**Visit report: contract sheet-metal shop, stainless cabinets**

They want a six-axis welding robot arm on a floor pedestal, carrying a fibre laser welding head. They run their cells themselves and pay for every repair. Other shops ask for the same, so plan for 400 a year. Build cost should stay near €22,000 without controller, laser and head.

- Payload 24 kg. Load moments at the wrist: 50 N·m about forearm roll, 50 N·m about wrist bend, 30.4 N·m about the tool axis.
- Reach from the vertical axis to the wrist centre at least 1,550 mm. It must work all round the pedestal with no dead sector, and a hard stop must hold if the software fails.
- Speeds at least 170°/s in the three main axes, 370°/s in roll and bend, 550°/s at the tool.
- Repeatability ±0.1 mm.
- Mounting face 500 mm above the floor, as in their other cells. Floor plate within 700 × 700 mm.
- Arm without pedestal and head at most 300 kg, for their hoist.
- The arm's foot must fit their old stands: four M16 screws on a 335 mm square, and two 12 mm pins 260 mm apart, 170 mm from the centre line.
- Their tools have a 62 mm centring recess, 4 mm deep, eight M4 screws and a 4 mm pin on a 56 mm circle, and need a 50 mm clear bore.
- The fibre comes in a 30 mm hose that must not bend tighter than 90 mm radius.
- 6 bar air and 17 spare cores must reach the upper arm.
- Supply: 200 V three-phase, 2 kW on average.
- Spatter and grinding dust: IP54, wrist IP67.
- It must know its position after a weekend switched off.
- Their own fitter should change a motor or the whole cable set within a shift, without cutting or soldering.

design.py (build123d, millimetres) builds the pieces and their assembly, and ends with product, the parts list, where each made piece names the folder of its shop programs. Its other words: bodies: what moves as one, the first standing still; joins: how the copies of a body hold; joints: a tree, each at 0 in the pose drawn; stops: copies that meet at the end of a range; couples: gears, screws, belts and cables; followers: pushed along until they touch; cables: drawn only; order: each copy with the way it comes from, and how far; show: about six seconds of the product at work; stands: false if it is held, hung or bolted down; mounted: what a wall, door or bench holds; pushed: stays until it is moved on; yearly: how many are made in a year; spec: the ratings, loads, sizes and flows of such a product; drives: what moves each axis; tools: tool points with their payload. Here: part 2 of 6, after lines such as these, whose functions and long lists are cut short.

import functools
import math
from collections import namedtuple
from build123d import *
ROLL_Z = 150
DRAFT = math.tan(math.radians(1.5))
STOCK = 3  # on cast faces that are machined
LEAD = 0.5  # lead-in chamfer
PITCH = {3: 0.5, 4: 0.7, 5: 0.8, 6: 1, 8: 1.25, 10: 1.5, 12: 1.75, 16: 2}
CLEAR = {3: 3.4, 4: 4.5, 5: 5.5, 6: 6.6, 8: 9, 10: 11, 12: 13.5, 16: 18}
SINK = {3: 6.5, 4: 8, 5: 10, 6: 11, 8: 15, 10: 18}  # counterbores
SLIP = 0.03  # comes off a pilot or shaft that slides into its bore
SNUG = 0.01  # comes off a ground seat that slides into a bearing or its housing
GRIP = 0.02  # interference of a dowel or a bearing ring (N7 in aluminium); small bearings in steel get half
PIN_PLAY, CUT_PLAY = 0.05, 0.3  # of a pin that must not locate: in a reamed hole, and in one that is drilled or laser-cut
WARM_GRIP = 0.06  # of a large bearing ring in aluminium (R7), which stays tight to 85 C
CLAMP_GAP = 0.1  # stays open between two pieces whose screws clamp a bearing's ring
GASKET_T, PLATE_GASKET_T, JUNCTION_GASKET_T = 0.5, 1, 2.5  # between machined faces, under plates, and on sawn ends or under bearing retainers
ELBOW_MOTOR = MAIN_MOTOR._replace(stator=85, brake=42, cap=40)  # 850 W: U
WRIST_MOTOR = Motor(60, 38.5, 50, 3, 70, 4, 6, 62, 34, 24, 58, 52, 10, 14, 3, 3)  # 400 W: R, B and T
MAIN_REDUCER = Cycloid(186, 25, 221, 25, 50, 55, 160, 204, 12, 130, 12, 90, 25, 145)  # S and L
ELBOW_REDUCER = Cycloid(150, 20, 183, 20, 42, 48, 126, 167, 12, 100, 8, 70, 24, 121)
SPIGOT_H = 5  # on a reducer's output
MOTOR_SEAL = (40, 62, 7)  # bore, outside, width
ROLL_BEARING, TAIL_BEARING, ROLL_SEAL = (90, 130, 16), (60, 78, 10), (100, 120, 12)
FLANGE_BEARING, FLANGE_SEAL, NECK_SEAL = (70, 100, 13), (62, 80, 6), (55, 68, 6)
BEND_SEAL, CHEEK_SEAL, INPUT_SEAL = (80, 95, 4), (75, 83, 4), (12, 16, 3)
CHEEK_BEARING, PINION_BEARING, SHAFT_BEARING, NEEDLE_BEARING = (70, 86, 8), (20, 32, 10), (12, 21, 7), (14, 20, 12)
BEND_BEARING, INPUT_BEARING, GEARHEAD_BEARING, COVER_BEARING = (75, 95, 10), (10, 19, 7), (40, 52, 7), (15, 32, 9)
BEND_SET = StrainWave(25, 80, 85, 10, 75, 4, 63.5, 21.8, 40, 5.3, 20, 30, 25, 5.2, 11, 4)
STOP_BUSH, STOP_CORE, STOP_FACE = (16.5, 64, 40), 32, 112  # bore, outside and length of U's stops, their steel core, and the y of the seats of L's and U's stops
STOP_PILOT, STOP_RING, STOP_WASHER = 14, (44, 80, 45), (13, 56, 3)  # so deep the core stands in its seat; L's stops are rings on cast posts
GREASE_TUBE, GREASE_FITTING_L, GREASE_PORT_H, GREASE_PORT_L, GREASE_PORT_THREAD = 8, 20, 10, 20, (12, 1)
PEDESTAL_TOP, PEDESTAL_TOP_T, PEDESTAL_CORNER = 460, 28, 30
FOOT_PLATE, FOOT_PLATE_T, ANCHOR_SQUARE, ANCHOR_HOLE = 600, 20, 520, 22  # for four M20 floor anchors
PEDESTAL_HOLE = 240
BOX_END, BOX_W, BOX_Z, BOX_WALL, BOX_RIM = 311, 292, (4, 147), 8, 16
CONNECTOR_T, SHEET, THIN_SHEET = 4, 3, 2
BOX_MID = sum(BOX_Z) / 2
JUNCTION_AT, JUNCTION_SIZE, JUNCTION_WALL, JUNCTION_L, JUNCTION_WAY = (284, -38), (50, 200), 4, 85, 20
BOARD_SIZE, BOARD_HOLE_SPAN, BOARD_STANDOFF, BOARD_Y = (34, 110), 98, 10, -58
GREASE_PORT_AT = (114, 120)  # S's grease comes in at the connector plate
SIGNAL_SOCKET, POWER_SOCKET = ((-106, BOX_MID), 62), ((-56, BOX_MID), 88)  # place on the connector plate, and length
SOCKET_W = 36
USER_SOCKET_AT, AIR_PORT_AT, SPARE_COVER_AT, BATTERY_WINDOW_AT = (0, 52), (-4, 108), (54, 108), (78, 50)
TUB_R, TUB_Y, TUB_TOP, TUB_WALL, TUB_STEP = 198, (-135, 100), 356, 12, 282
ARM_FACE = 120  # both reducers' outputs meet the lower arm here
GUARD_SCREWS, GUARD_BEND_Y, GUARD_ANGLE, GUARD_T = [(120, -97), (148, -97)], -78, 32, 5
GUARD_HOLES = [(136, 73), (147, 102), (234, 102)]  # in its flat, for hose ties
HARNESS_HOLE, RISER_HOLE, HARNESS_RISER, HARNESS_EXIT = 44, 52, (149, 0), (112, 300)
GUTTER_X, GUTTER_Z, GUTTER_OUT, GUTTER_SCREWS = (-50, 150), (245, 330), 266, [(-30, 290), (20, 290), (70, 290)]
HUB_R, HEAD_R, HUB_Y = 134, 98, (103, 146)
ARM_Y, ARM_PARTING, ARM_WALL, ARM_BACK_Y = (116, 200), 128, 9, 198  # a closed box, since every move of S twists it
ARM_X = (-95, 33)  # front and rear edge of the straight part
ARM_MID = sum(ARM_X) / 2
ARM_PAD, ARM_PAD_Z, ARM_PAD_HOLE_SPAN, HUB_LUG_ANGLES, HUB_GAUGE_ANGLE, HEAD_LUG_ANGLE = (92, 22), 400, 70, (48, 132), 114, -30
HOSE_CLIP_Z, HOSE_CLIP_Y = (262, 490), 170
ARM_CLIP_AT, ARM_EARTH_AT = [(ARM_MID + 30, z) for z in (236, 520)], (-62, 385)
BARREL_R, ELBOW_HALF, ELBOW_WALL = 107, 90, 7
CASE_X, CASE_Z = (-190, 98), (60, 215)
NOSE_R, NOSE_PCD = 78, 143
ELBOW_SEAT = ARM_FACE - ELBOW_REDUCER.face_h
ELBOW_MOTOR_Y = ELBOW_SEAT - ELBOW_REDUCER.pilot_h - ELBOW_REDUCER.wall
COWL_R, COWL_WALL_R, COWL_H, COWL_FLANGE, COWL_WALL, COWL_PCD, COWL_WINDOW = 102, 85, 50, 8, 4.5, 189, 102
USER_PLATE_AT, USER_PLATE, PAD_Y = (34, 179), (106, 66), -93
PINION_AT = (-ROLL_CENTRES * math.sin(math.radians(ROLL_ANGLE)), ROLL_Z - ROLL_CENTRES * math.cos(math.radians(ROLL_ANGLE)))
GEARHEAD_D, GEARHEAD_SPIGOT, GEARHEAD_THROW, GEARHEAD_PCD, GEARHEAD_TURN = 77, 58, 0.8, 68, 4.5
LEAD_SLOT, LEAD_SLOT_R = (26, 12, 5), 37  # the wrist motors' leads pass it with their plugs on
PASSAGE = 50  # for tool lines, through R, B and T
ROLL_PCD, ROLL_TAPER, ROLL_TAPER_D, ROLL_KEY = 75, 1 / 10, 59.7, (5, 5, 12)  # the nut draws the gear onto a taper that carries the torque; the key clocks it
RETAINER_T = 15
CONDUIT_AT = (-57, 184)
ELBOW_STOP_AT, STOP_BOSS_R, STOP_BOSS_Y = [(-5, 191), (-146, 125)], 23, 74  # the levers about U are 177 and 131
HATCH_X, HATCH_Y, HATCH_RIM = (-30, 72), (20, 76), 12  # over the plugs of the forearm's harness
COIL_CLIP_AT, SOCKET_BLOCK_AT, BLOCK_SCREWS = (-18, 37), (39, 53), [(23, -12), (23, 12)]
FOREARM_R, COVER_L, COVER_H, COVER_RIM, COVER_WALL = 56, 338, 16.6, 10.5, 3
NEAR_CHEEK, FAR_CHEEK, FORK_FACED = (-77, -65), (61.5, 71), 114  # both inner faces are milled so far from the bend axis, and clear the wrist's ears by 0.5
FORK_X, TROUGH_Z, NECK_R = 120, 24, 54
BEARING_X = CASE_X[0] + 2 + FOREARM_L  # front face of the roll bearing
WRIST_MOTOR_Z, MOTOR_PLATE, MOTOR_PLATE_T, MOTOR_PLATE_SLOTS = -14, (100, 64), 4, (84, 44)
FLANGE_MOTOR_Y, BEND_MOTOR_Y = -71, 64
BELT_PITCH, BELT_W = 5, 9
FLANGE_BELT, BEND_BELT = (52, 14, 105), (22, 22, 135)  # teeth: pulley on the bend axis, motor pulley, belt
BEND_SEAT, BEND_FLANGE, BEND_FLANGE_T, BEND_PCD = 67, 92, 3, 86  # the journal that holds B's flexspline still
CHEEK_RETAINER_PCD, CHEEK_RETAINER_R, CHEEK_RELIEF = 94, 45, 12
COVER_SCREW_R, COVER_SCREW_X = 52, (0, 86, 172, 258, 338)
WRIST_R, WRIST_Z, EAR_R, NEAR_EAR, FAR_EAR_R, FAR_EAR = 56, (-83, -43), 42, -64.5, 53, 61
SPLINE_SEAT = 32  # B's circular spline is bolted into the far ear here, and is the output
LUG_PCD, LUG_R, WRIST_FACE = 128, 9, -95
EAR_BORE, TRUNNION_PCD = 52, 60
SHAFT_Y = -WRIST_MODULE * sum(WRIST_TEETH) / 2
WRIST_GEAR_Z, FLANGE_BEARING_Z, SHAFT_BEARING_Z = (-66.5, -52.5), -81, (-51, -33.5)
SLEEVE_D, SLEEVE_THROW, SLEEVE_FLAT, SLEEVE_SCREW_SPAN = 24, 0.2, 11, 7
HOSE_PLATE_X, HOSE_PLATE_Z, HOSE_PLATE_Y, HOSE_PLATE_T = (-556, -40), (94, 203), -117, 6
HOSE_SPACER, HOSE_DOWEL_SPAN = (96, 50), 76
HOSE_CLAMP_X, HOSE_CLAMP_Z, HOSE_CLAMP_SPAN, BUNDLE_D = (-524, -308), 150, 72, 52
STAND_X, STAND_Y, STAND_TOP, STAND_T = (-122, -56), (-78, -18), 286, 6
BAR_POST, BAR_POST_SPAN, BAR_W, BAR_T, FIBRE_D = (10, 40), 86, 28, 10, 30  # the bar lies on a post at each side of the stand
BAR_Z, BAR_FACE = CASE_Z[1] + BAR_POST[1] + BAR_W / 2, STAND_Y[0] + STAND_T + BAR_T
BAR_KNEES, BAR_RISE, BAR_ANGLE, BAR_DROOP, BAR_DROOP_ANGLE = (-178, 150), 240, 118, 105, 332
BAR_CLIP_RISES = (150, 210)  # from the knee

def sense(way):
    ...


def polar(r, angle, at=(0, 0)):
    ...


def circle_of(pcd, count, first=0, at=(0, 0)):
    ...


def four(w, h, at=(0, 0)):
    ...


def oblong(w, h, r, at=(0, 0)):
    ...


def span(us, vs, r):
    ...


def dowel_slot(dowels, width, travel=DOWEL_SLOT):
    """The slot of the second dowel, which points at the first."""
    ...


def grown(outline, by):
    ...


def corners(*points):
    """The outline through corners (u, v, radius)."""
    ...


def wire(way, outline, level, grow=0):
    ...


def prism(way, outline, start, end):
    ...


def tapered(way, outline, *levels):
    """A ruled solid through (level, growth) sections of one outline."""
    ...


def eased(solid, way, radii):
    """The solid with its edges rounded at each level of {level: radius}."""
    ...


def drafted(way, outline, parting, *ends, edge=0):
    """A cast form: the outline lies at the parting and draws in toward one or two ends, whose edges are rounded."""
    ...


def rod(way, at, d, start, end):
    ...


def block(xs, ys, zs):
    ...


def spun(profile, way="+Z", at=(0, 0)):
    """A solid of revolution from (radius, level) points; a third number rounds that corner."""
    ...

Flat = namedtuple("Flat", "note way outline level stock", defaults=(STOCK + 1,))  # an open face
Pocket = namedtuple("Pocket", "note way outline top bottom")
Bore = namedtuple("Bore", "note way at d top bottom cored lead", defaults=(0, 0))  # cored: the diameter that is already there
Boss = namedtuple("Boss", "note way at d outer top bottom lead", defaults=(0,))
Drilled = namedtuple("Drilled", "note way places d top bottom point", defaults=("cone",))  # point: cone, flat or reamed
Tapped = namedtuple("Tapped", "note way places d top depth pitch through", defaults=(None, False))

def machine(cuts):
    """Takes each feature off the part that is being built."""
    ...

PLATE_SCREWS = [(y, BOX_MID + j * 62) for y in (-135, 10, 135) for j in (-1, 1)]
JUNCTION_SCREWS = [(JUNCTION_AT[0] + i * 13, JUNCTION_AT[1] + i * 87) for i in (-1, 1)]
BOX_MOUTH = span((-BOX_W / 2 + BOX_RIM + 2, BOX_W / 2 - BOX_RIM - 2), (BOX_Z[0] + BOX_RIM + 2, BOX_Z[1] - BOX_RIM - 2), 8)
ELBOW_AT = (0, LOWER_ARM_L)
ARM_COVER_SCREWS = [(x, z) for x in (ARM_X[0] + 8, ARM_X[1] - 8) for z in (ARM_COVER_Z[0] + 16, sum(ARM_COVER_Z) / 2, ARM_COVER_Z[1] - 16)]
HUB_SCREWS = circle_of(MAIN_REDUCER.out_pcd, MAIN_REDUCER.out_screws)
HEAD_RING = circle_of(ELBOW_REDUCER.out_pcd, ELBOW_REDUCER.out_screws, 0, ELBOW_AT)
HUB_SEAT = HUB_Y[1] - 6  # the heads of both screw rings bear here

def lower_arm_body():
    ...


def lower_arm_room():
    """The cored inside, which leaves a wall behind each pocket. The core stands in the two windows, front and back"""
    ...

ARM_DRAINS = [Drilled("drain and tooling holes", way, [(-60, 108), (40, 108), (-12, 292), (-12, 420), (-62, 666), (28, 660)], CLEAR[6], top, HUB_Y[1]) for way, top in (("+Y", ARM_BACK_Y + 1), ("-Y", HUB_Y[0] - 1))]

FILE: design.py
LOWER_ARM_CUTS = [
    *(cut for name, at, unit, screws in (("shoulder", (0, 0), MAIN_REDUCER, HUB_SCREWS), ("elbow", ELBOW_AT, ELBOW_REDUCER, HEAD_RING)) for cut in (
        Bore(f"seat of the {name} reducer", "-Y", at, unit.pilot + 6, HUB_Y[0] - 1, ARM_FACE),
        Bore(f"pilot of the {name} reducer", "-Y", at, unit.spigot, ARM_FACE, ARM_FACE + SPIGOT_H + 1, lead=LEAD),
        Drilled(f"{name} screws", "-Y", screws, CLEAR[10], ARM_FACE, HUB_SEAT + 1),
        Drilled(f"seats of the {name} screws", "+Y", screws, SINK[10], HUB_Y[1] + 16, HUB_SEAT, "flat"),
        Tapped(f"grease outlet of the {name} reducer", "+Y", [at], 10, HUB_Y[1], 21, 1, True))),
    Pocket("flat where the gate is cut off the shoulder", "-Y", span((-38, 38), (-HUB_R - 30, 2 - HUB_R), 12), HUB_Y[0] - 1, HUB_Y[1]),
    Flat("seat of the cover", "+Y", span((ARM_X[0] - 10, ARM_X[1] + 10), (170, 590), 5), ARM_Y[1]),
    Tapped("cover screws", "+Y", ARM_COVER_SCREWS, 5, ARM_Y[1], 9),
    Tapped("harness clips", "+Y", ARM_CLIP_AT, 6, ARM_BACK_Y, ARM_WALL, through=True),
    Tapped("earth screw", "+Y", [ARM_EARTH_AT], 5, ARM_BACK_Y, ARM_WALL, through=True),
    Tapped("holes for a user's bracket", "-Y", circle_of(ARM_PAD_HOLE_SPAN, 2, 0, (ARM_MID, ARM_PAD_Z)), 6, ARM_Y[0] - 2, ARM_WALL + 2, through=True),
    Tapped("holes for limit dogs", "-Y", [polar(HUB_R - 3, angle) for angle in HUB_LUG_ANGLES], 8, HUB_Y[0], 15),
    Tapped("hole for a zeroing gauge", "-Y", [polar(HUB_R - 9, HUB_GAUGE_ANGLE)], 6, HUB_Y[0], 12),
    Drilled("seats of the hose clips", "+X", [(HOSE_CLIP_Y, z) for z in HOSE_CLIP_Z], 24, ARM_X[1] + 2, ARM_X[1] - 2, "flat"),
    Tapped("hose clip screws", "+X", [(HOSE_CLIP_Y, z) for z in HOSE_CLIP_Z], 6, ARM_X[1] - 2, 13, through=True),
]


def make_lower_arm():
    with BuildPart() as arm:
        add(lower_arm_body())
        add(lower_arm_room(), mode=Mode.SUBTRACT)
        machine(ARM_DRAINS + LOWER_ARM_CUTS)
    return arm.part


# ================================================================ elbow housing
ROLL_AT = (0, ROLL_Z)
ELBOW_OUTLINE = [(0, 0, BARREL_R), (CASE_X[1] - 7, CASE_Z[1] - 9, 14), (CASE_X[0] + 26, CASE_Z[1] - 9, 14), (CASE_X[0] + 26, CASE_Z[0] + 22, 14), (-166, -6, -56)]
ELBOW_INSIDE = [(0, 0, BARREL_R - 10), (CASE_X[1] + 28, 75, -40), (CASE_X[1] - 20, CASE_Z[1] - 14, 8), (CASE_X[0] + 32, CASE_Z[1] - 14, 8), (CASE_X[0] + 32, CASE_Z[0] + 26, 8), (-166, -6, -66)]
GEAR_CASE = span((-91, 55), (52, 210), 16)
GEAR_CASE_SCREWS = [(45, 71), (45, 197), (-74, 197), (-74, 150), (-4, 71)]
GEAR_CASE_PINS = [(45, 100), (-52, 197)]
GEAR_PLATE_SCREWS, GEAR_PLATE_JACKS = [(46, 122), (-20, 200)], [(45, 86), (-37, 200)]
REAR_OPENING = [(*PINION_AT, GEARHEAD_D / 2 + 2), (*ROLL_AT, 42)]
NOSE_SCREWS = circle_of(NOSE_PCD, 8, 22.5, ROLL_AT)
COWL_SCREWS = circle_of(COWL_PCD, 4, 45)
USER_SCREWS = four(USER_PLATE[0] - 14, USER_PLATE[1] - 14, USER_PLATE_AT)
USER_WINDOW = oblong(USER_PLATE[0] - 26, USER_PLATE[1] - 20, 10, USER_PLATE_AT)
ELBOW_SCREWS = circle_of(ELBOW_REDUCER.pcd, ELBOW_REDUCER.screws, 15)
STAND_SCREWS = [(x, sum(STAND_Y) / 2) for x in (STAND_X[0] + 15, STAND_X[1] - 15)]
BAR_POSTS = circle_of(BAR_POST_SPAN, 2, 0, (sum(STAND_X) / 2, BAR_FACE - BAR_T / 2))
HOSE_PLATE_SCREWS = [(-90, ROLL_Z + j * 13) for j in (-1, 0, 1)]
HOSE_DOWELS = [(HOSE_PLATE_SCREWS[1][0] + i * HOSE_DOWEL_SPAN / 2, ROLL_Z) for i in (-1, 1)]
ELBOW_GREASE_AT, ELBOW_GREASE_X = (ELBOW_SEAT - ELBOW_REDUCER.pilot_h - 1, 0), BARREL_R - 3
COWL_OPENING = [*((*at, ELBOW_MOTOR.corner - 10) for at in circle_of(40, 4, 195)), (-62, 12, 30)]  # the motor goes in with its plugs on
ARCH = span((-6, 46), (84, 130), 22)  # the recess over the cowl
# A rib inside the near wall feeds the pad of the hose plate from the nose while the casting freezes
FEED_RIB_W, FEED_RIB_X, FEED_RIB_Y = 18, CASE_X[0] + 20, (3 - ELBOW_HALF, -ROLL_SEAL[1] / 2 - 3)
FEED_RIB = corners((FEED_RIB_X, FEED_RIB_Y[0], 1), (HOSE_DOWELS[0][0] + 1, FEED_RIB_Y[0], 1), (FEED_RIB_X + 12, FEED_RIB_Y[1], 1), (FEED_RIB_X, FEED_RIB_Y[1], 1))
ELBOW_FLOOR, ROLL_GREASE_X, COIL_ROOM = BARREL_R - 3, CASE_X[0] + 2 + ROLL_BEARING[2] / 2, 120
HATCH = span(HATCH_X, HATCH_Y, 8)
HATCH_SCREWS = [(x, y) for x in (HATCH_X[0] + 6, sum(HATCH_X) / 2, HATCH_X[1] - 6) for y in (HATCH_Y[0] - 6, HATCH_Y[1] + 6)]
SIDE_TOOLING = [(64, USER_PLATE_AT[1]), (24, 162), HOSE_DOWELS[0]]  # opposite openings in the near wall


@functools.cache
def elbow_body():
    with BuildPart() as body:
        add(drafted("+Y", ELBOW_OUTLINE, 0, -ELBOW_HALF, ELBOW_HALF, edge=7))
        # nose round the roll bearing
        front, back = CASE_X[0] - STOCK, CASE_X[0] + 44
        add(spun([(0, front - 2), (NOSE_R, front), (NOSE_R, CASE_X[0] + 26, 8), (NOSE_R - 20, back), (0, back)], "+X", ROLL_AT))
        # pads of the cowl, the user plate and the hose plate
        add(drafted("+Y", [(0, 0, COWL_R + 1)], -ELBOW_HALF + 10, PAD_Y - STOCK))
        add(drafted("+Y", oblong(USER_PLATE[0] + 4, USER_PLATE[1] + 4, 10, USER_PLATE_AT), -ELBOW_HALF + 12, PAD_Y - STOCK))
        add(drafted("+Y", oblong(HOSE_SPACER[0] + 4, HOSE_SPACER[1] + 4, 6, HOSE_PLATE_SCREWS[1]), -ELBOW_HALF + 2, PAD_Y - STOCK))
        # the pad beside the roll gearhead, and the recess in front of it
        add(drafted("+Y", span((50, CASE_X[1] + STOCK), (62, 140), 6), -ELBOW_HALF + 12, PAD_Y - STOCK))
        add(drafted("+Y", ARCH, -ELBOW_HALF - 1, 5 - ELBOW_HALF, edge=3) - drafted("+Y", [(0, 0, COWL_R + 1)], -ELBOW_HALF + 10, PAD_Y - STOCK), mode=Mode.SUBTRACT)
        # bosses of U's stops
        add([drafted("+Y", [(*at, STOP_BOSS_R)], ELBOW_HALF - 4, STOP_FACE + STOCK) for at in ELBOW_STOP_AT])
        # lightening pocket in the far side of the web
        add(drafted("+Y", corners((-104, 30, 6), (-72, 86, 8), (-152, 86, 8)), ELBOW_HALF + 4, ELBOW_MOTOR_Y + 10, edge=4), mode=Mode.SUBTRACT)
    return body.part


@functools.cache
def elbow_room():
    """The cored room of the elbow motor and the roll drive, with its five mouths."""
    inner = ELBOW_HALF - ELBOW_WALL
    with BuildPart() as room:
        add(eased(prism("+Y", ELBOW_INSIDE, -inner, ELBOW_MOTOR_Y - STOCK), "+Y", {-inner: 3, ELBOW_MOTOR_Y - STOCK: 3}))
        add(eased(prism("+Y", span((CASE_X[0] + 32, CASE_X[1] - 13), (ELBOW_FLOOR, CASE_Z[1] - 7), 12), 0, inner - 1), "+Y", {inner - 1: 6}))
        add(prism("+Z", [(*at, 10) for at in STAND_SCREWS], CASE_Z[1] - 11, CASE_Z[1]), mode=Mode.SUBTRACT)  # boss for the stand's screws
        add(prism("+Y", grown(ARCH, 5), -ELBOW_HALF, 3 - inner), mode=Mode.SUBTRACT)
        add([eased(rod("+Y", at, 2 * STOP_BOSS_R - 6, STOP_BOSS_Y, ELBOW_HALF), "+Y", {STOP_BOSS_Y: 3}) for at in ELBOW_STOP_AT], mode=Mode.SUBTRACT)
        add(rod("+X", ROLL_AT, ROLL_SEAL[1] + 14, CASE_X[0], CASE_X[0] + 32), mode=Mode.SUBTRACT)  # collar round the rear seal
        add(prism("+Z", FEED_RIB, ROLL_Z - FEED_RIB_W / 2, ROLL_Z + FEED_RIB_W / 2), mode=Mode.SUBTRACT)
        add(prism("+Y", COWL_OPENING, -ELBOW_HALF - 40, -inner + 10))
        add(rod("+X", ROLL_AT, ROLL_BEARING[1] - 18, CASE_X[0] - 50, CASE_X[0] + 40))
        add(rod("+X", ROLL_AT, COIL_ROOM, CASE_X[0] + 36, -50))
        add(prism("+X", REAR_OPENING, 51, CASE_X[1] + 50))
        add(prism("+Y", USER_WINDOW, -ELBOW_HALF - 40, -inner + 10))
        add(spun([(0, 0), (26, 0), (26, ELBOW_SEAT - 25), (ELBOW_REDUCER.pilot / 2 - STOCK, ELBOW_SEAT - 25 + 2 * STOCK), (ELBOW_REDUCER.pilot / 2 - STOCK, ELBOW_SEAT + STOCK), (ELBOW_REDUCER.flange / 2, ELBOW_SEAT + STOCK), (ELBOW_REDUCER.flange / 2, ELBOW_HALF + 40), (0, ELBOW_HALF + 40)], "+Y"))
    return room.part


ELBOW_CUTS = [
    Bore("seat of the elbow reducer", "+Y", (0, 0), ELBOW_REDUCER.flange + 5, ELBOW_HALF + 1, ELBOW_SEAT, 140),
    Bore("pilot of the elbow reducer", "+Y", (0, 0), ELBOW_REDUCER.pilot, ELBOW_SEAT, ELBOW_SEAT - ELBOW_REDUCER.pilot_h - 2, 50, 1),
    Bore("seat of the motor seal", "+Y", (0, 0), MOTOR_SEAL[1], ELBOW_SEAT - ELBOW_REDUCER.pilot_h - 2, ELBOW_MOTOR_Y + 12, 50, LEAD),
    Tapped("elbow reducer screws", "+Y", ELBOW_SCREWS, 8, ELBOW_SEAT, 22),
    Drilled("way for the harness", "+Y", [CONDUIT_AT], HARNESS_HOLE, ELBOW_HALF + 1, ELBOW_HALF - ELBOW_WALL - 2, "flat"),
    Drilled("faces of the stop bosses", "+Y", ELBOW_STOP_AT, 2 * STOP_BOSS_R + 2, STOP_FACE + STOCK + 1, STOP_FACE, "flat"),
    *(Bore("seat of a stop", "+Y", at, STOP_CORE + SLIP, STOP_FACE, STOP_FACE - STOP_PILOT, lead=LEAD) for at in ELBOW_STOP_AT),
    Tapped("stop screws", "+Y", ELBOW_STOP_AT, 16, STOP_FACE - STOP_PILOT, STOP_FACE - STOP_PILOT - STOP_BOSS_Y, through=True),
    Flat("pads of the cowl and the plates", "-Y", span((-146, COWL_R + 3), (-COWL_R - 3, CASE_Z[1] + 2), 2), PAD_Y),
    Pocket("seat of the elbow motor", "-Y", oblong(ELBOW_MOTOR.square + 14, ELBOW_MOTOR.square + 14, 41), ELBOW_MOTOR_Y - STOCK - 1, ELBOW_MOTOR_Y),
    Bore("pilot of the elbow motor", "-Y", (0, 0), ELBOW_MOTOR.pilot, ELBOW_MOTOR_Y, ELBOW_MOTOR_Y + ELBOW_MOTOR.pilot_h + 1, 50, LEAD),
    Tapped("elbow motor screws", "-Y", circle_of(ELBOW_MOTOR.pcd, 4, 45), 8, ELBOW_MOTOR_Y, 15),
    Tapped("cowl screws", "-Y", COWL_SCREWS, 5, PAD_Y, 12),
    Tapped("user plate screws", "-Y", USER_SCREWS, 4, PAD_Y, 9.5),
    Tapped("hose plate screws", "-Y", HOSE_PLATE_SCREWS, 5, PAD_Y, 10, through=True),
    Drilled("dowels of the hose plate", "-Y", HOSE_DOWELS, 6 - GRIP, PAD_Y, ELBOW_WALL - ELBOW_HALF + 2, "reamed"),
    Flat("face of the nose", "-X", [(*ROLL_AT, NOSE_R + 1)], CASE_X[0], 6),
    Bore("seat of the roll bearing", "-X", ROLL_AT, ROLL_BEARING[1] + 2 * SLIP, CASE_X[0], CASE_X[0] + 2 + ROLL_BEARING[2], ROLL_BEARING[1] - 18, LEAD),
    Bore("seat of the rear seal", "-X", ROLL_AT, ROLL_SEAL[1], CASE_X[0] + 2 + ROLL_BEARING[2], CASE_X[0] + 41, ROLL_BEARING[1] - 18, LEAD),
    *(cut for way, at, axis in (("+Z", (ROLL_GREASE_X, 0), ROLL_Z), ("+Y", (ROLL_GREASE_X, ROLL_Z), 0)) for cut in (  # into the groove of the bearing's outer ring
        Drilled("seat of a grease plug", way, [at], 14, axis + ELBOW_HALF + 1, axis + NOSE_R - 1, "flat"),
        Tapped("grease way of the roll bearing", way, [at], 10, axis + NOSE_R - 1, 12, 1, True))),
    Tapped("retainer screws", "-X", NOSE_SCREWS, 5, CASE_X[0], 13),
    *(Pocket("half of the " + face, way, span((x, x + 28), zs, 12), sense(way) * (ELBOW_HALF + 6), -sense(way))
      for face, x, zs in (("rear face", CASE_X[1], (38, CASE_Z[1] + 20)), ("datum flat on the barrel", ELBOW_GREASE_X, (-38, 52))) for way in ("-Y", "+Y")),
    Tapped("gear case screws", "+X", GEAR_CASE_SCREWS + GEAR_PLATE_SCREWS, 5, CASE_X[1], 14, through=True),
    Drilled("dowels of the gear case", "+X", GEAR_CASE_PINS, 6 - GRIP, CASE_X[1], CASE_X[1] - 8, "reamed"),
    Tapped("grease inlet", "+X", [ELBOW_GREASE_AT], 10, ELBOW_GREASE_X, 11, 1),
    Drilled("grease way", "+X", [ELBOW_GREASE_AT], 6, ELBOW_GREASE_X - 11, ELBOW_REDUCER.pilot / 2 - 0.5),
    Pocket("top face", "+Z", span((CASE_X[0] + 50, CASE_X[1] + 14), (-ELBOW_HALF - 20, ELBOW_HALF + 14), 12), CASE_Z[1] + 7, CASE_Z[1]),
    Tapped("stand screws", "+Z", STAND_SCREWS, 6, CASE_Z[1], 11, through=True),
    Tapped("posts of the hose bar", "+Z", BAR_POSTS, 6, CASE_Z[1], ELBOW_WALL + 1, through=True),
    Pocket("hatch", "+Z", HATCH, CASE_Z[1], CASE_Z[1] - ELBOW_WALL - 2),
    Tapped("hatch screws", "+Z", HATCH_SCREWS, 4, CASE_Z[1], 8, through=True),
]
# The casting is bolted to its fixtures by these. Screws and the gear plate close them afterwards
ELBOW_TOOLING = [Tapped("tooling holes in the far wall", "+Y", SIDE_TOOLING, 6, ELBOW_HALF, ELBOW_WALL + 1, through=True),
                 Drilled("tooling holes under four reducer screws", "+Y", ELBOW_SCREWS[::3], 8 - PITCH[8], ELBOW_SEAT + STOCK, ELBOW_MOTOR_Y - STOCK - 1),
                 Drilled("tooling holes in the rear wall", "+X", [polar(49.5, angle, ROLL_AT) for angle in (-15, 60, 135)], CLEAR[6], BARREL_R, CASE_X[1] - 15)]
ELBOW_FLOOR_HOLES = [Tapped("coil clip", "+Z", [COIL_CLIP_AT], 6, ELBOW_FLOOR, 11), Tapped("socket block", "+Z", [(SOCKET_BLOCK_AT[0] + x, SOCKET_BLOCK_AT[1] + y) for x, y in BLOCK_SCREWS], 5, ELBOW_FLOOR, 10)]


def make_elbow_housing():
    with BuildPart() as housing:
        add(elbow_body())
        add(elbow_room(), mode=Mode.SUBTRACT)
        machine(ELBOW_TOOLING + ELBOW_CUTS + ELBOW_FLOOR_HOLES)
    return housing.part


COWL_CUTS = [
    Flat("joint face", "-Z", [(0, 0, COWL_R + 1)], 0),
    Pocket("window for the encoder", "+Z", oblong(COWL_WINDOW, COWL_WINDOW, 30), COWL_H, COWL_H - COWL_WALL - 2),
    Drilled("cowl screws", "-Z", COWL_SCREWS, CLEAR[5], 0, COWL_FLANGE + 1.5),
    Drilled("seats of the cowl screws", "+Z", COWL_SCREWS, SINK[5], COWL_FLANGE + 4, COWL_FLANGE - 2, "flat"),
]


def cowl_body():
    r = COWL_WALL_R
    return spun([(0, -STOCK), (COWL_R, -STOCK), (COWL_R - 0.3, COWL_FLANGE, 3), (r, COWL_FLANGE + 1, 3), (r - 1, 33, 10), (r - 15, 39, 6), (r - 17, COWL_H, 7), (0, COWL_H)])


def cowl_room():
    r = COWL_WALL_R - COWL_WALL
    return spun([(0, -STOCK - 25), (r, -STOCK - 25), (r + 1, -STOCK), (r - 0.5, 29.5, 6), (r - 15, 35, 10), (r - 17, COWL_H - COWL_WALL, 3), (0, COWL_H - COWL_WALL)])


def make_motor_cowl():
    with BuildPart() as cowl:
        add(cowl_body())
        add(cowl_room(), mode=Mode.SUBTRACT)
        machine(COWL_CUTS)
    return cowl.part


# ================================================================ forearm
def belt_centres(belt):
    """The distance between the pulleys that this belt spans."""
    r1, r2 = (n * BELT_PITCH / (2 * math.pi) for n in belt[:2])
    c = BELT_PITCH * belt[2] / 2
    for _ in range(20):
        a = math.asin((r1 - r2) / c)
        c = (BELT_PITCH * belt[2] - r1 * (math.pi + 2 * a) - r2 * (math.pi - 2 * a)) / (2 * math.cos(a))
    return c


FLANGE_MOTOR_AT, BEND_MOTOR_AT = ((math.sqrt(belt_centres(b) ** 2 - WRIST_MOTOR_Z**2), WRIST_MOTOR_Z) for b in (FLANGE_BELT, BEND_BELT))
COVER_OUTLINE = [(0, 0, FOREARM_R), (COVER_L, 0, FOREARM_R)]
COVER_SCREWS = [(x, j * COVER_SCREW_R) for x in COVER_SCREW_X for j in (-1, 1)] + [(-COVER_SCREW_R, 0), (COVER_L + COVER_SCREW_R, 0)]
BEND_SCREWS = circle_of(BEND_PCD, 16, 11.25)
CHEEK_RETAINER_ANGLES = [72 * k - 4 for k in range(5)]  # clear of the belt's two runs
CHEEK_RETAINER_SCREWS = [polar(CHEEK_RETAINER_PCD / 2, angle) for angle in CHEEK_RETAINER_ANGLES]
CHEEK_SEAT = NEAR_CHEEK[0] + CHEEK_BEARING[2] - CLAMP_GAP
ROLL_SCREWS, ROLL_DOWEL_AT = [polar(ROLL_PCD / 2, 40 * k - 50) for k in range(8)], (0, ROLL_PCD / 2)
LEAD_SLOT_OUTLINE = oblong(*LEAD_SLOT, (0, -LEAD_SLOT_R))
FOREARM_END = BEARING_X + ROLL_BEARING[2] - 4
SEAL_NECK_X = BEARING_X - RETAINER_T - 5
NECK_ROWS = [(340, 62, 53, 18), (385, 62, 53, 22), (430, 58, 53.5, 38), (480, NECK_R, NECK_R, 50), (530, NECK_R, NECK_R, 52), (SEAL_NECK_X - 10, NECK_R, NECK_R, 52)]  # x, half width, half height, corner
LEAD_WAY, LEAD_WAY_D = (-9, -7), 25  # from the neck into the motor bay; it is drilled through the passage, and lies well above the drains
LEAD_WAY_PLACES = [(0, -5), (-7, 0), (0, 5), (7, 0)]
BAY_END, NECK_START = 352, 362
NECK_DRAINS = [(x, 0) for x in (NECK_START + 9, 470, SEAL_NECK_X - 30)]
MOTOR_BAY = span((FORK_X + 22, BAY_END), (-47, TROUGH_Z - 5), 8)
PLUG_WINDOW = span((296, BAY_END - 4), (-42, 14), 10)  # in the near cheek, under the side cover
MOTOR_WINDOW = (WRIST_MOTOR.square + 10, WRIST_MOTOR.square + 3, 7)


def neck_section(x, half_w, half_h, r, wall=0):
    """The neck's outline, with draft from the level parting."""
    w, h, lean = half_w - wall, half_h - wall, DRAFT * half_h
    return wire("+X", corners((w, 0, 40), (w - lean, h, r - wall - 2), (lean - w, h, r - wall - 2), (-w, 0, 40), (lean - w, -h, r - wall - 2), (w - lean, -h, r - wall - 2)), x)

@functools.cache
def forearm_body():
    with BuildPart() as body:
        # both cheeks and the motor bay between them
        add(prism("+Y", COVER_OUTLINE, NEAR_CHEEK[0] - 10, FAR_CHEEK[1] + 10))
        add(drafted("+Z", span((-FOREARM_R - 20, COVER_L + FOREARM_R + 20), (NEAR_CHEEK[0] - STOCK - 1, FAR_CHEEK[1] + STOCK + 1), 5), 0, -FOREARM_R - 5, FOREARM_R + 5), mode=Mode.INTERSECT)
        # the neck flows from the cheeks into the round of the roll joint
        add(Solid.make_loft([neck_section(*row) for row in NECK_ROWS]))
        add(spun([(0, SEAL_NECK_X - 24), (NECK_R - 6, SEAL_NECK_X - 24), (NECK_R + 6, SEAL_NECK_X - 12, 5), (NECK_R + 6, SEAL_NECK_X + 1, 2), (ROLL_SEAL[0] / 2 + STOCK, SEAL_NECK_X + 2), (ROLL_SEAL[0] / 2 + STOCK, FOREARM_END + STOCK), (0, FOREARM_END + STOCK + 2)], "+X"))
    return body.part


@functools.cache
def forearm_room():
    """The cored fork, the trough for tool lines, and the bore of the neck."""
    fork = corners((-100, -100, 5), (FORK_X, -100, 5), (FORK_X, TROUGH_Z, 24), (366, TROUGH_Z, 20), (366, -10, 8), (384, -10, 8), (384, 100, 5), (-100, 100, 5))
    near, far = NEAR_CHEEK[1] + STOCK, FAR_CHEEK[0] - STOCK
    with BuildPart() as room:
        add(prism("+Y", fork, near, far))
        add(prism("+Z", corners((-120, near - 2, 5), (FORK_X + 4, near - 2, 5), (FORK_X + 60, -46, 60), (400, -46, 20), (400, 46, 20), (FORK_X + 60, 46, 60), (FORK_X + 4, far + 2, 5), (-120, far + 2, 5)), -110, 110), mode=Mode.INTERSECT)
        add(prism("+Z", span((340, 450), (-32, 32), 30), TROUGH_Z, 100))
        add(spun([(0, NECK_START), (NECK_R - 9, NECK_START, 6), (NECK_R - 9, SEAL_NECK_X - 2, 6), (PASSAGE / 2 - STOCK, SEAL_NECK_X - 2), (PASSAGE / 2 - STOCK, FOREARM_END + 50), (0, FOREARM_END + 50)], "+X"))
    return room.part


@functools.cache
def forearm_bay():
    """The cored motor bay. T's plugs are reached through the window of B's motor, and B's through one of their own."""
    with BuildPart() as bay:
        add(eased(prism("+Y", MOTOR_BAY, -60, 53), "+Y", {-60: 3, 53: 3}))
        for at, ys in ((FLANGE_MOTOR_AT, (-120, -40)), (BEND_MOTOR_AT, (30, 110))):
            add(prism("+Y", grown(oblong(*MOTOR_WINDOW, at), -2), *ys))
        add(eased(prism("+Y", span((232, BAY_END - 2), (-45, TROUGH_Z - 7), 8), -69, -50), "+Y", {-69: 3}))  # T's leads pass behind B's motor
        add(prism("+Y", PLUG_WINDOW, -120, -50))
    return bay.part


FOREARM_CUTS = [
    Flat("near cheek", "-Y", [(0, 0, FOREARM_R + 1), (COVER_L, 0, FOREARM_R + 1)], NEAR_CHEEK[0], 5),
    Bore("seat of the cheek bearing", "-Y", (0, 0), CHEEK_BEARING[1], NEAR_CHEEK[0], CHEEK_SEAT, lead=LEAD),
    Bore("seat of the cheek seal", "-Y", (0, 0), CHEEK_SEAL[1], CHEEK_SEAT, NEAR_CHEEK[1] + STOCK + 1),
    Tapped("retainer screws", "-Y", CHEEK_RETAINER_SCREWS, 3, NEAR_CHEEK[0], 7),
    Pocket("seat of the flange motor's plate", "-Y", oblong(MOTOR_PLATE[0] + 8, MOTOR_PLATE[1] + 1, 6, FLANGE_MOTOR_AT), NEAR_CHEEK[0], FLANGE_MOTOR_Y),
    Pocket("window of the flange motor", "-Y", oblong(*MOTOR_WINDOW, FLANGE_MOTOR_AT), FLANGE_MOTOR_Y, -56),
    Tapped("motor plate screws", "-Y", four(*MOTOR_PLATE_SLOTS, FLANGE_MOTOR_AT), 4, FLANGE_MOTOR_Y, 11, through=True),
    Tapped("cover screws", "-Y", COVER_SCREWS, 4, NEAR_CHEEK[0], 7.5),
    Flat("far cheek", "+Y", [(0, 0, FOREARM_R + 1), (COVER_L, 0, FOREARM_R + 1)], FAR_CHEEK[1], 5),
    Bore("seat of the bend journal", "+Y", (0, 0), BEND_FLANGE + 1, FAR_CHEEK[1], BEND_SEAT),
    Bore("pilot of the bend journal", "+Y", (0, 0), BEND_SEAL[0], BEND_SEAT, FAR_CHEEK[0] - STOCK - 1, lead=LEAD),
    Tapped("bend journal screws", "+Y", BEND_SCREWS, 3, BEND_SEAT, BEND_SEAT - FAR_CHEEK[0] + 1, through=True),
    Pocket("seat of the bend motor's plate", "+Y", oblong(MOTOR_PLATE[0] + 8, MOTOR_PLATE[1] + 1, 6, BEND_MOTOR_AT), FAR_CHEEK[1], BEND_MOTOR_Y),
    Pocket("window of the bend motor", "+Y", oblong(*MOTOR_WINDOW, BEND_MOTOR_AT), BEND_MOTOR_Y, 49),
    Tapped("motor plate screws", "+Y", four(*MOTOR_PLATE_SLOTS, BEND_MOTOR_AT), 4, BEND_MOTOR_Y, 11, through=True),
    Tapped("cover screws", "+Y", COVER_SCREWS, 4, FAR_CHEEK[1], 7.5, through=True),
    *(Pocket("half of a cheek's inner face", way, span((-FOREARM_R - 14, FORK_FACED), ys, 12), sense(way) * (FOREARM_R + 1), -sense(way))
      for ys in ((NEAR_CHEEK[1], NEAR_CHEEK[1] + 28), (FAR_CHEEK[0] - 28, FAR_CHEEK[0])) for way in ("+Z", "-Z")),
    Drilled("drains of the neck", "-Z", NECK_DRAINS, 8, -NECK_R - 1, 12 - NECK_R),
    Flat("end face", "+X", [(0, 0, NECK_R)], FOREARM_END, 6),
    Boss("seat of the roll bearing", "+X", (0, 0), ROLL_BEARING[0] + GRIP, 2 * NECK_R, FOREARM_END, BEARING_X, LEAD),
    Boss("seat of the wear sleeve", "+X", (0, 0), ROLL_SEAL[0], 2 * NECK_R + 14, BEARING_X, SEAL_NECK_X, 1),
    Bore("passage", "+X", (0, 0), PASSAGE, FOREARM_END, SEAL_NECK_X - 4, PASSAGE - 2 * STOCK, LEAD),
    Tapped("roll shaft screws", "+X", ROLL_SCREWS, 6, FOREARM_END, 18),
    Drilled("dowel of the roll shaft", "+X", [ROLL_DOWEL_AT], 6 - GRIP, FOREARM_END, FOREARM_END - 14, "reamed"),
    Pocket("way for the wrist motors' leads", "+X", LEAD_SLOT_OUTLINE, FOREARM_END, SEAL_NECK_X - 7),
]
LEAD_HOLE = Drilled("seat of the lead seal", "+X", [LEAD_WAY], LEAD_WAY_D, NECK_START, BAY_END - 1)


def make_forearm():
    with BuildPart() as forearm:
        add(forearm_body())
        add(forearm_room(), mode=Mode.SUBTRACT)
        add(forearm_bay(), mode=Mode.SUBTRACT)
        machine([*FOREARM_CUTS, LEAD_HOLE])
    return forearm.part


COVER_SEAT = 5.5  # under the screw heads
COVER_MOUTH = grown(COVER_OUTLINE, 0.5 - COVER_RIM)
SIDE_COVER_CUTS = [
    Flat("joint face", "-Z", grown(COVER_OUTLINE, 1), 0),
    Pocket("room of the belt", "-Z", COVER_MOUTH, 0, COVER_H - COVER_WALL),
    Drilled("room of the cheek retainer's screws", "-Z", CHEEK_RETAINER_SCREWS, CHEEK_RELIEF, 0, 5.5, "flat"),
    Drilled("notches for the screw heads", "+Z", COVER_SCREWS, 10, COVER_H + 1, COVER_SEAT, "flat"),
    Drilled("cover screws", "-Z", COVER_SCREWS, CLEAR[4], 0, COVER_SEAT + 0.5),
]


def side_cover_body():
    return drafted("+Z", COVER_OUTLINE, -STOCK, COVER_H, edge=10)


def side_cover_room():
    return drafted("+Z", grown(COVER_MOUTH, -1.5), -STOCK, -STOCK - 20, COVER_H - COVER_WALL - 2, edge=(0, 3))


def make_side_cover():
    with BuildPart() as cover:
        add(side_cover_body())
        add(side_cover_room(), mode=Mode.SUBTRACT)
        machine(SIDE_COVER_CUTS)
    return cover.part


# ================================================================ wrist housing
LUGS = circle_of(LUG_PCD, 4, 45)
WRIST_OUTLINE = [c for k, lug in enumerate(LUGS) for c in ((*polar(WRIST_R + 8.2, 90 * k + 28.5), -8), (*lug, LUG_R), (*polar(WRIST_R + 8.2, 90 * k + 61.5), -8), (0, 0, WRIST_R))]
TRUNNION_SCREWS = [polar(TRUNNION_PCD / 2, side + angle) for side in (0, 180) for angle in (-45, 0, 45)]
SHAFT_AT, SLEEVE_AT = (0, SHAFT_Y), (SLEEVE_THROW, SHAFT_Y)
SLEEVE_WAIST = (SHAFT_BEARING_Z[0] + NEEDLE_BEARING[2], SHAFT_BEARING_Z[1])
SLEEVE_SCREWS = circle_of(SLEEVE_SCREW_SPAN, 2, 0, (SHAFT_Y, sum(SLEEVE_WAIST) / 2))
PLUG_SEAT, WRIST_PLUG = EAR_R - 2.5, (26, 1.5, 12)
BEND_BEARING_Z = FAR_EAR - BEND_SEAL[2] - 0.5 - BEND_BEARING[2]
# Grease goes in behind B's wave generator, passes its bearing and the teeth, and comes out in front of the bend bearing
BEND_GREASE = [("+Z", (0, SPLINE_SEAT - 2), EAR_BORE / 2 - 1), ("+X", (BEND_BEARING_Z - 4, 0), BEND_SET.d / 2 - 1)]


def spline_screws(unit):
    return circle_of(unit.pcd, 12, 15 if unit is BEND_SET else 0)


def boss_screws(unit):
    return circle_of(unit.boss_pcd, 8)


@functools.cache
def wrist_body():
    low, top, half = WRIST_Z[0] - STOCK, WRIST_Z[1] + 2, PASSAGE / 2
    with BuildPart() as body:
        # two ears, with the passage between them
        for r, end in ((EAR_R, NEAR_EAR - 10), (FAR_EAR_R, FAR_EAR + 10)):
            add(prism("+Y", [(0, 0, r), (3 - r, low - 10, 5), (r - 3, low - 10, 5)], 0, end))
        add(drafted("+Z", span((-FAR_EAR_R - 4, FAR_EAR_R + 4), (NEAR_EAR - 5.5, FAR_EAR + 5.5), 8), low, FAR_EAR_R + 2), mode=Mode.INTERSECT)
        add(drafted("+Z", oblong(140, PASSAGE - STOCK, 8), FAR_EAR_R + 4, top - 1, edge=3), mode=Mode.SUBTRACT)
        # barrel, with four screw lugs
        add(drafted("+Z", WRIST_OUTLINE, low, top, edge=4))
        add(tapered("+Z", [(0, 0, half - 8)], (low - 1, 0), (top + 1, 1.2)), mode=Mode.SUBTRACT)
    return body.part


WRIST_CUTS = [
    Flat("joint face", "-Z", oblong(2 * WRIST_R + 8, 2 * WRIST_R + 32, 5), WRIST_Z[0]),
    Bore("seat of the flange bearing", "-Z", (0, 0), FLANGE_BEARING[1] + SNUG, WRIST_Z[0], FLANGE_BEARING_Z + FLANGE_BEARING[2], 32, LEAD),
    Bore("room of the flange gear", "-Z", (0, 0), 88, FLANGE_BEARING_Z + FLANGE_BEARING[2], WRIST_GEAR_Z[1] + 1, 32),
    Bore("seat of the neck seal", "-Z", (0, 0), NECK_SEAL[1], WRIST_GEAR_Z[1] + 1, WRIST_Z[1] - 2, 32, LEAD),
    Bore("passage", "-Z", (0, 0), NECK_SEAL[0] + 1, WRIST_Z[1] - 2, WRIST_Z[1] + 1, 32),
    Tapped("retainer screws", "-Z", LUGS, 5, WRIST_Z[0], 12),
    Flat("near ear", "-Y", span((-EAR_R - 4, EAR_R + 4), (WRIST_Z[0] - 2, EAR_R + 2), 2), NEAR_EAR, 6),
    Bore("pilot of the trunnion", "-Y", (0, 0), EAR_BORE, NEAR_EAR, 5 - PASSAGE / 2, lead=LEAD),
    Tapped("trunnion screws", "-Y", TRUNNION_SCREWS, 4, NEAR_EAR, 12),
    Flat("far ear", "+Y", span((-FAR_EAR_R - 4, FAR_EAR_R + 4), (WRIST_Z[0] - 2, FAR_EAR_R + 2), 2), FAR_EAR, 6),
    Bore("seat of the bend bearing and its seal", "+Y", (0, 0), BEND_BEARING[1] - WARM_GRIP, FAR_EAR, BEND_BEARING_Z, lead=LEAD),
    Bore("seat of the circular spline", "+Y", (0, 0), BEND_SET.d, BEND_BEARING_Z, SPLINE_SEAT, lead=LEAD),
    Bore("room of the wave generator", "+Y", (0, 0), BEND_SET.pitch_d + 2.5, SPLINE_SEAT, SPLINE_SEAT - 1),
    Bore("seat of the end cap", "+Y", (0, 0), EAR_BORE, SPLINE_SEAT - 1, PASSAGE / 2 - 5, lead=LEAD),
    Tapped("spline screws", "+Y", spline_screws(BEND_SET), BEND_SET.screw, SPLINE_SEAT, SPLINE_SEAT - PASSAGE / 2, through=True),
    Pocket("way for tool lines", "+Z", oblong(2 * WRIST_R + 26, PASSAGE, 11), FAR_EAR_R + 1, WRIST_Z[1]),
    Drilled("seat of the plug", "+Z", [SLEEVE_AT], 32, EAR_R + 1, PLUG_SEAT, "flat"),
    Tapped("plug", "+Z", [SLEEVE_AT], WRIST_PLUG[0], PLUG_SEAT, WRIST_PLUG[2] + 6, WRIST_PLUG[1], True),
    Drilled("room of the pinion", "+Z", [SHAFT_AT], 21, 4 - EAR_BORE / 2, FLANGE_BEARING_Z + FLANGE_BEARING[2] - 0.5, "flat"),
    Bore("seat of the eccentric sleeve", "+Z", SLEEVE_AT, SLEEVE_D, 4 - EAR_BORE / 2, SHAFT_BEARING_Z[0], 21),
    Drilled("ways to the set screws", "+X", SLEEVE_SCREWS, CLEAR[4], EAR_R + 1, SLEEVE_FLAT + 14),
    Tapped("set screws", "+X", SLEEVE_SCREWS, 4, SLEEVE_FLAT + 14, 14, through=True),
    *(cut for way, at, end in BEND_GREASE for cut in (Tapped("grease plug of the bend reducer", way, [at], 6, FAR_EAR_R + 1, 9), Drilled("grease way", way, [at], 3, FAR_EAR_R - 7, end))),
]


def make_wrist_housing():
    with BuildPart() as wrist:
        add(wrist_body())
        machine(WRIST_CUTS)
    return wrist.part


# ================================================================ plates
# Each is a flat outline with cut-outs; its tapped and reamed holes follow in a jig.
Plate = namedtuple("Plate", "outline thickness holes drilled", defaults=((), ()))


def rounds(places, d):
    return [[(*at, d / 2)] for at in places]


def tapped_through(places, d, thickness):
    return Tapped(f"M{d} through", "+Z", places, d, thickness, thickness, through=True)


def plate(sizes):
    with BuildPart() as piece:
        add(prism("+Z", sizes.outline, 0, sizes.thickness))
        for hole in sizes.holes:
            add(prism("+Z", hole, 0, sizes.thickness), mode=Mode.SUBTRACT)
        machine(sizes.drilled)
    return piece.part


def crook(at, first, second):
    """The hollow corner between two legs of the hose bar."""
    return (*polar((BAR_W / 2 + 20) / math.sin(math.radians(second - first) / 2), (first + second) / 2, at), -20)


def lobed(r, angles, lobe):
    """A round outline with a lobe at each screw of the cheek retainer."""
    spread = math.degrees((lobe + 1.7) / (CHEEK_RETAINER_PCD / 2))
    return [c for a in angles for c in ((*polar(r + 1.55, a - spread), -1.5), (*polar(CHEEK_RETAINER_PCD / 2, a), lobe), (*polar(r + 1.55, a + spread), -1.5), (0, 0, r))]


def socket_screws(socket):
    return [(socket[0][0], socket[0][1] + j * (socket[1] / 2 + 4)) for j in (-1, 1)]


ROUND_SOCKET_SCREWS, ROUND_SOCKET_HOLE, AIR_PORT_HOLE = 29.4, 30, 20.5  # shell size 20; bulkhead M20 x 1.5
USER_SOCKET_ON_ARM, AIR_PORT_ON_ARM = (50, USER_PLATE_AT[1]), (12, USER_PLATE_AT[1])
SPARE_SCREWS = four(46, 30, SPARE_COVER_AT)
BATTERY_COVER_SCREWS = [(34, 26), (122, 42), (98, 102), (34, 74)]
BATTERY_SCREWS = [(BATTERY_WINDOW_AT[0] + i * 29, BATTERY_WINDOW_AT[1]) for i in (-1, 1)]
SPARE_WINDOW, BATTERY_WINDOW = [(*SPARE_COVER_AT, 14)], oblong(74, 40, 4, BATTERY_WINDOW_AT)
CONNECTOR_OUTLINE = oblong(BOX_W - 6, BOX_Z[1] - BOX_Z[0] - 2, 5, (0, BOX_MID))
PEDESTAL_OUTLINE = corners(*[(x - math.copysign(PEDESTAL_CORNER, x) * (k % 2 == n), y - math.copysign(PEDESTAL_CORNER, y) * (k % 2 != n), 3) for k, (x, y) in enumerate(four(PEDESTAL_TOP, PEDESTAL_TOP)) for n in (0, 1)])
BAR_KNEE, BAR_HEEL = ((x, BAR_Z) for x in BAR_KNEES)
BAR_TIP, BAR_END = polar(BAR_RISE, BAR_ANGLE, BAR_KNEE), polar(BAR_DROOP, BAR_DROOP_ANGLE, BAR_HEEL)
BAR_SCREWS = [(x, BAR_Z) for x, _ in STAND_SCREWS]
BAR_CLIPS = [(*BAR_END, BAR_DROOP_ANGLE), (-10, BAR_Z, 0), *((*polar(rise, BAR_ANGLE, BAR_KNEE), BAR_ANGLE - 180) for rise in BAR_CLIP_RISES)]
CLAMP_SCREWS = [(x, HOSE_CLAMP_Z + j * HOSE_CLAMP_SPAN / 2) for x in HOSE_CLAMP_X for j in (-1, 1)]

PEDESTAL_FOOT = Plate(oblong(FOOT_PLATE, FOOT_PLATE, 30), FOOT_PLATE_T, rounds(four(ANCHOR_SQUARE, ANCHOR_SQUARE), ANCHOR_HOLE) + rounds([(0, 0)], PEDESTAL_HOLE))
CONNECTOR_PLATE = Plate(
    CONNECTOR_OUTLINE, CONNECTOR_T,
    rounds(PLATE_SCREWS, CLEAR[5]) + rounds([USER_SOCKET_AT], ROUND_SOCKET_HOLE) + rounds([AIR_PORT_AT], AIR_PORT_HOLE) + [SPARE_WINDOW, BATTERY_WINDOW]
    + [oblong(SOCKET_W - 8, length - 8, 2, at) for at, length in (SIGNAL_SOCKET, POWER_SOCKET)],
    [tapped_through(socket_screws(SIGNAL_SOCKET) + socket_screws(POWER_SOCKET) + SPARE_SCREWS + BATTERY_COVER_SCREWS, 4, CONNECTOR_T), tapped_through(four(ROUND_SOCKET_SCREWS, ROUND_SOCKET_SCREWS, USER_SOCKET_AT), 3, CONNECTOR_T),
     tapped_through([GREASE_PORT_AT], GREASE_PORT_THREAD[0], CONNECTOR_T)._replace(pitch=GREASE_PORT_THREAD[1])])
CONNECTOR_GASKET = Plate(CONNECTOR_OUTLINE, PLATE_GASKET_T, rounds(PLATE_SCREWS, CLEAR[5]) + [BOX_MOUTH])
SPARE_COVER = Plate(oblong(58, 42, 4, SPARE_COVER_AT), SHEET, rounds(SPARE_SCREWS, CLEAR[4]))
SPARE_GASKET = Plate(SPARE_COVER.outline, PLATE_GASKET_T, [*SPARE_COVER.holes, SPARE_WINDOW])
BATTERY_COVER = Plate(corners((28, 20, 4), (116, 20, 4), (128, 32, 4), (128, 108, 4), (92, 108, 4), (92, 80, 4), (28, 80, 4)), SHEET, rounds(BATTERY_COVER_SCREWS + BATTERY_SCREWS, CLEAR[4]))
BATTERY_GASKET = Plate(BATTERY_COVER.outline, PLATE_GASKET_T, rounds(BATTERY_COVER_SCREWS, CLEAR[4]) + [BATTERY_WINDOW])
JUNCTION_LID = Plate(oblong(*JUNCTION_SIZE, 8, JUNCTION_AT), SHEET, rounds(JUNCTION_SCREWS, CLEAR[5]))
JUNCTION_GASKET = Plate(JUNCTION_LID.outline, JUNCTION_GASKET_T, [*JUNCTION_LID.holes, oblong(JUNCTION_SIZE[0] - 2 * JUNCTION_WALL, JUNCTION_SIZE[1] - 40, 4, JUNCTION_AT)])
USER_PLATE_SIZES = Plate(
    oblong(*USER_PLATE, 8, USER_PLATE_AT), SHEET, rounds(USER_SCREWS, CLEAR[4]) + rounds([USER_SOCKET_ON_ARM], ROUND_SOCKET_HOLE) + rounds([AIR_PORT_ON_ARM], AIR_PORT_HOLE),
    [tapped_through(four(ROUND_SOCKET_SCREWS, ROUND_SOCKET_SCREWS, USER_SOCKET_ON_ARM), 3, SHEET)])
USER_GASKET = Plate(USER_PLATE_SIZES.outline, PLATE_GASKET_T, rounds(USER_SCREWS, CLEAR[4]) + [USER_WINDOW])
HATCH_COVER = Plate(oblong(HATCH_X[1] - HATCH_X[0] + 2 * HATCH_RIM, HATCH_Y[1] - HATCH_Y[0] + 2 * HATCH_RIM, 6, (sum(HATCH_X) / 2, sum(HATCH_Y) / 2)), SHEET, rounds(HATCH_SCREWS, CLEAR[4]))
HATCH_GASKET = Plate(HATCH_COVER.outline, PLATE_GASKET_T, [*HATCH_COVER.holes, HATCH])
COWL_GASKET = Plate([(0, 0, COWL_R)], GASKET_T, rounds(COWL_SCREWS, CLEAR[5]) + [COWL_OPENING])
COWL_SEAL = Plate([(0, 0, COWL_WINDOW / 2 + 11)], JUNCTION_GASKET_T, rounds([(0, 0)], ELBOW_MOTOR.cap_d - 5))  # its edge grips the encoder's cap
CHEEK_RETAINER = Plate(lobed(CHEEK_RETAINER_R, CHEEK_RETAINER_ANGLES, 4.5), THIN_SHEET, rounds(CHEEK_RETAINER_SCREWS, CLEAR[3]) + rounds([(0, 0)], CHEEK_BEARING[1] - 3.5))
BEARING_PLATE_SCREWS = circle_of(46, 3)
BEARING_PLATE = Plate([(0, 0, 27)], 1, rounds(BEARING_PLATE_SCREWS, CLEAR[3]) + rounds([(0, 0)], INPUT_BEARING[1] - 2.5))
MOTOR_PLATE_SIZES = Plate(  # its slots let the motor slide to tension the belt
    oblong(*MOTOR_PLATE, 6), MOTOR_PLATE_T, rounds([(0, 0)], WRIST_MOTOR.pilot + 0.2) + [[(x - 2, y, CLEAR[4] / 2), (x + 2, y, CLEAR[4] / 2)] for x, y in four(*MOTOR_PLATE_SLOTS)],
    [tapped_through(circle_of(WRIST_MOTOR.pcd, 4, 45), 4, MOTOR_PLATE_T)])
GASKET_MOUTH = [*lobed(COVER_MOUTH[0][2], CHEEK_RETAINER_ANGLES[2:4], CHEEK_RELIEF / 2), (*polar(CHEEK_RETAINER_PCD / 2 + 1.2, CHEEK_RETAINER_ANGLES[4] - 9.4), -1.5), (*CHEEK_RETAINER_SCREWS[4], CHEEK_RELIEF / 2), (24, -COVER_MOUTH[0][2] - 4, -4),
                COVER_MOUTH[1], (28, COVER_MOUTH[0][2] + 4, -4), (*CHEEK_RETAINER_SCREWS[1], CHEEK_RELIEF / 2), (9, COVER_MOUTH[0][2] + 4, -4), COVER_MOUTH[0]]
COVER_GASKET = Plate(COVER_OUTLINE, GASKET_T, rounds(COVER_SCREWS, CLEAR[4]) + [GASKET_MOUTH])
# Both retainers bottom on their bearing's outer ring, which sets the squeeze of these two gaskets; they are thick enough to take up the rings' tolerance.
ROLL_GASKET = Plate([(0, 0, NOSE_R)], JUNCTION_GASKET_T, rounds(circle_of(NOSE_PCD, 8, 22.5), CLEAR[5]) + rounds([(0, 0)], ROLL_BEARING[1] + 1))
FLANGE_GASKET = Plate(WRIST_OUTLINE, JUNCTION_GASKET_T, rounds(LUGS, CLEAR[5]) + rounds([(0, 0)], FLANGE_BEARING[1] + 1))
HOSE_PLATE = Plate(span(HOSE_PLATE_X, HOSE_PLATE_Z, 5), HOSE_PLATE_T, rounds(HOSE_PLATE_SCREWS, CLEAR[5]) + [dowel_slot(HOSE_DOWELS, 6 + CUT_PLAY)],
                   [tapped_through(CLAMP_SCREWS, 6, HOSE_PLATE_T), Drilled("dowel", "+Z", HOSE_DOWELS[:1], 6, HOSE_PLATE_T, -2, "reamed")])
HOSE_BAR = Plate(
    [(*BAR_END, BAR_W / 2), (*BAR_HEEL, BAR_W / 2), crook(BAR_KNEE, 0, BAR_ANGLE), (*BAR_TIP, BAR_W / 2), (*BAR_KNEE, BAR_W / 2), crook(BAR_HEEL, 180, BAR_DROOP_ANGLE)],
    BAR_T, (), [tapped_through(BAR_SCREWS + [clip[:2] for clip in BAR_CLIPS], 6, BAR_T)])
BOARD_PEGS, BOARD_PEG_D, BOARD_SOCKET_H = circle_of(8, 2), 2, 8  # of the socket for the loom's lead
BOARD = Plate(oblong(*BOARD_SIZE, 2), 1.6, rounds([(0, j * BOARD_HOLE_SPAN / 2) for j in (-1, 1)], 3.2) + rounds(BOARD_PEGS, BOARD_PEG_D))


def make_pedestal_foot():
    return plate(PEDESTAL_FOOT)


def make_connector_plate():
    return plate(CONNECTOR_PLATE)


def make_connector_gasket():
    return plate(CONNECTOR_GASKET)


def make_spare_cover():
    return plate(SPARE_COVER)


def make_battery_cover():
    return plate(BATTERY_COVER)


def make_spare_gasket():
    return plate(SPARE_GASKET)


def make_battery_gasket():
    return plate(BATTERY_GASKET)


def make_junction_gasket():
    return plate(JUNCTION_GASKET)


def make_junction_lid():
    return plate(JUNCTION_LID)


def make_user_gasket():
    return plate(USER_GASKET)


def make_hatch_cover():
    return plate(HATCH_COVER)


def make_hatch_gasket():
    return plate(HATCH_GASKET)


def make_cowl_gasket():
    return plate(COWL_GASKET)


def make_cowl_seal():
    return plate(COWL_SEAL)


def make_cheek_retainer():
    return plate(CHEEK_RETAINER)


def make_bearing_plate():
    return plate(BEARING_PLATE)


def make_user_plate():
    return plate(USER_PLATE_SIZES)


def make_motor_plate():
    return plate(MOTOR_PLATE_SIZES)


def make_cover_gasket():
    return plate(COVER_GASKET)


def make_roll_gasket():
    return plate(ROLL_GASKET)


def make_flange_gasket():
    return plate(FLANGE_GASKET)


def make_hose_plate():
    return plate(HOSE_PLATE)


def make_hose_bar():
    return plate(HOSE_BAR)


def make_battery_board():
    return plate(BOARD)


# ================================================================ bent sheet
# A bend lies across the flat at y = line, and turns what is beyond it upward, or downward if its angle is negative.
Bend = namedtuple("Bend", "line angle")
K_FACTOR = 0.38  # at an inside radius of one thickness


def allowance(angle, thickness):
    return math.radians(abs(angle)) * thickness * (1 + K_FACTOR)


def folded(sizes, *bends):
    """A plate that is bent at an inside radius of one thickness."""
    t, flat, place, start = sizes.thickness, plate(sizes), Location(), -1000
    with BuildPart() as piece:
        for line, angle in bends:
            first, last = line - allowance(angle, t) / 2, line + allowance(angle, t) / 2
            add(place * (flat & block((-1000, 1000), (start, first), (-1, t + 1))))
            across = (flat & block((-1000, 1000), (first, last), (-1, t + 1))).bounding_box()
            edge = Face(Wire.make_polygon([(x, first, z) for x, z in ((across.min.X, 0), (across.max.X, 0), (across.max.X, t), (across.min.X, t))]))
            centre = 2 * t if angle > 0 else -t
            add(place * Solid.revolve(edge, abs(angle), Axis((0, first, centre), (angle, 0, 0))))
            place, start = place * Pos(0, first, centre) * Rot(angle, 0, 0) * Pos(0, -last, -centre), last
        add(place * (flat & block((-1000, 1000), (start, 1000), (-1, t + 1))))
    return piece.part


GUARD = Plate(corners((103, -128, 6), (150, -134, 10), (192, -104, 10), (192, -62, 30), (262, 118, 10), (128, 118, 10), (103, -20, 120)), GUARD_T, rounds(GUARD_SCREWS, CLEAR[6]) + rounds(GUARD_HOLES, 11))
GUARD_BENDS = [Bend(GUARD_BEND_Y, GUARD_ANGLE)]
# The gutter's flat starts at the top of its back, which lies against the turret.
GUTTER_BACK = GUTTER_Z[1] - GUTTER_Z[0] - 2 * SHEET + allowance(90, SHEET) / 2
GUTTER_FLOOR = GUTTER_OUT - TUB_Y[1] - 4 * SHEET + allowance(90, SHEET)
GUTTER_LIP = 58
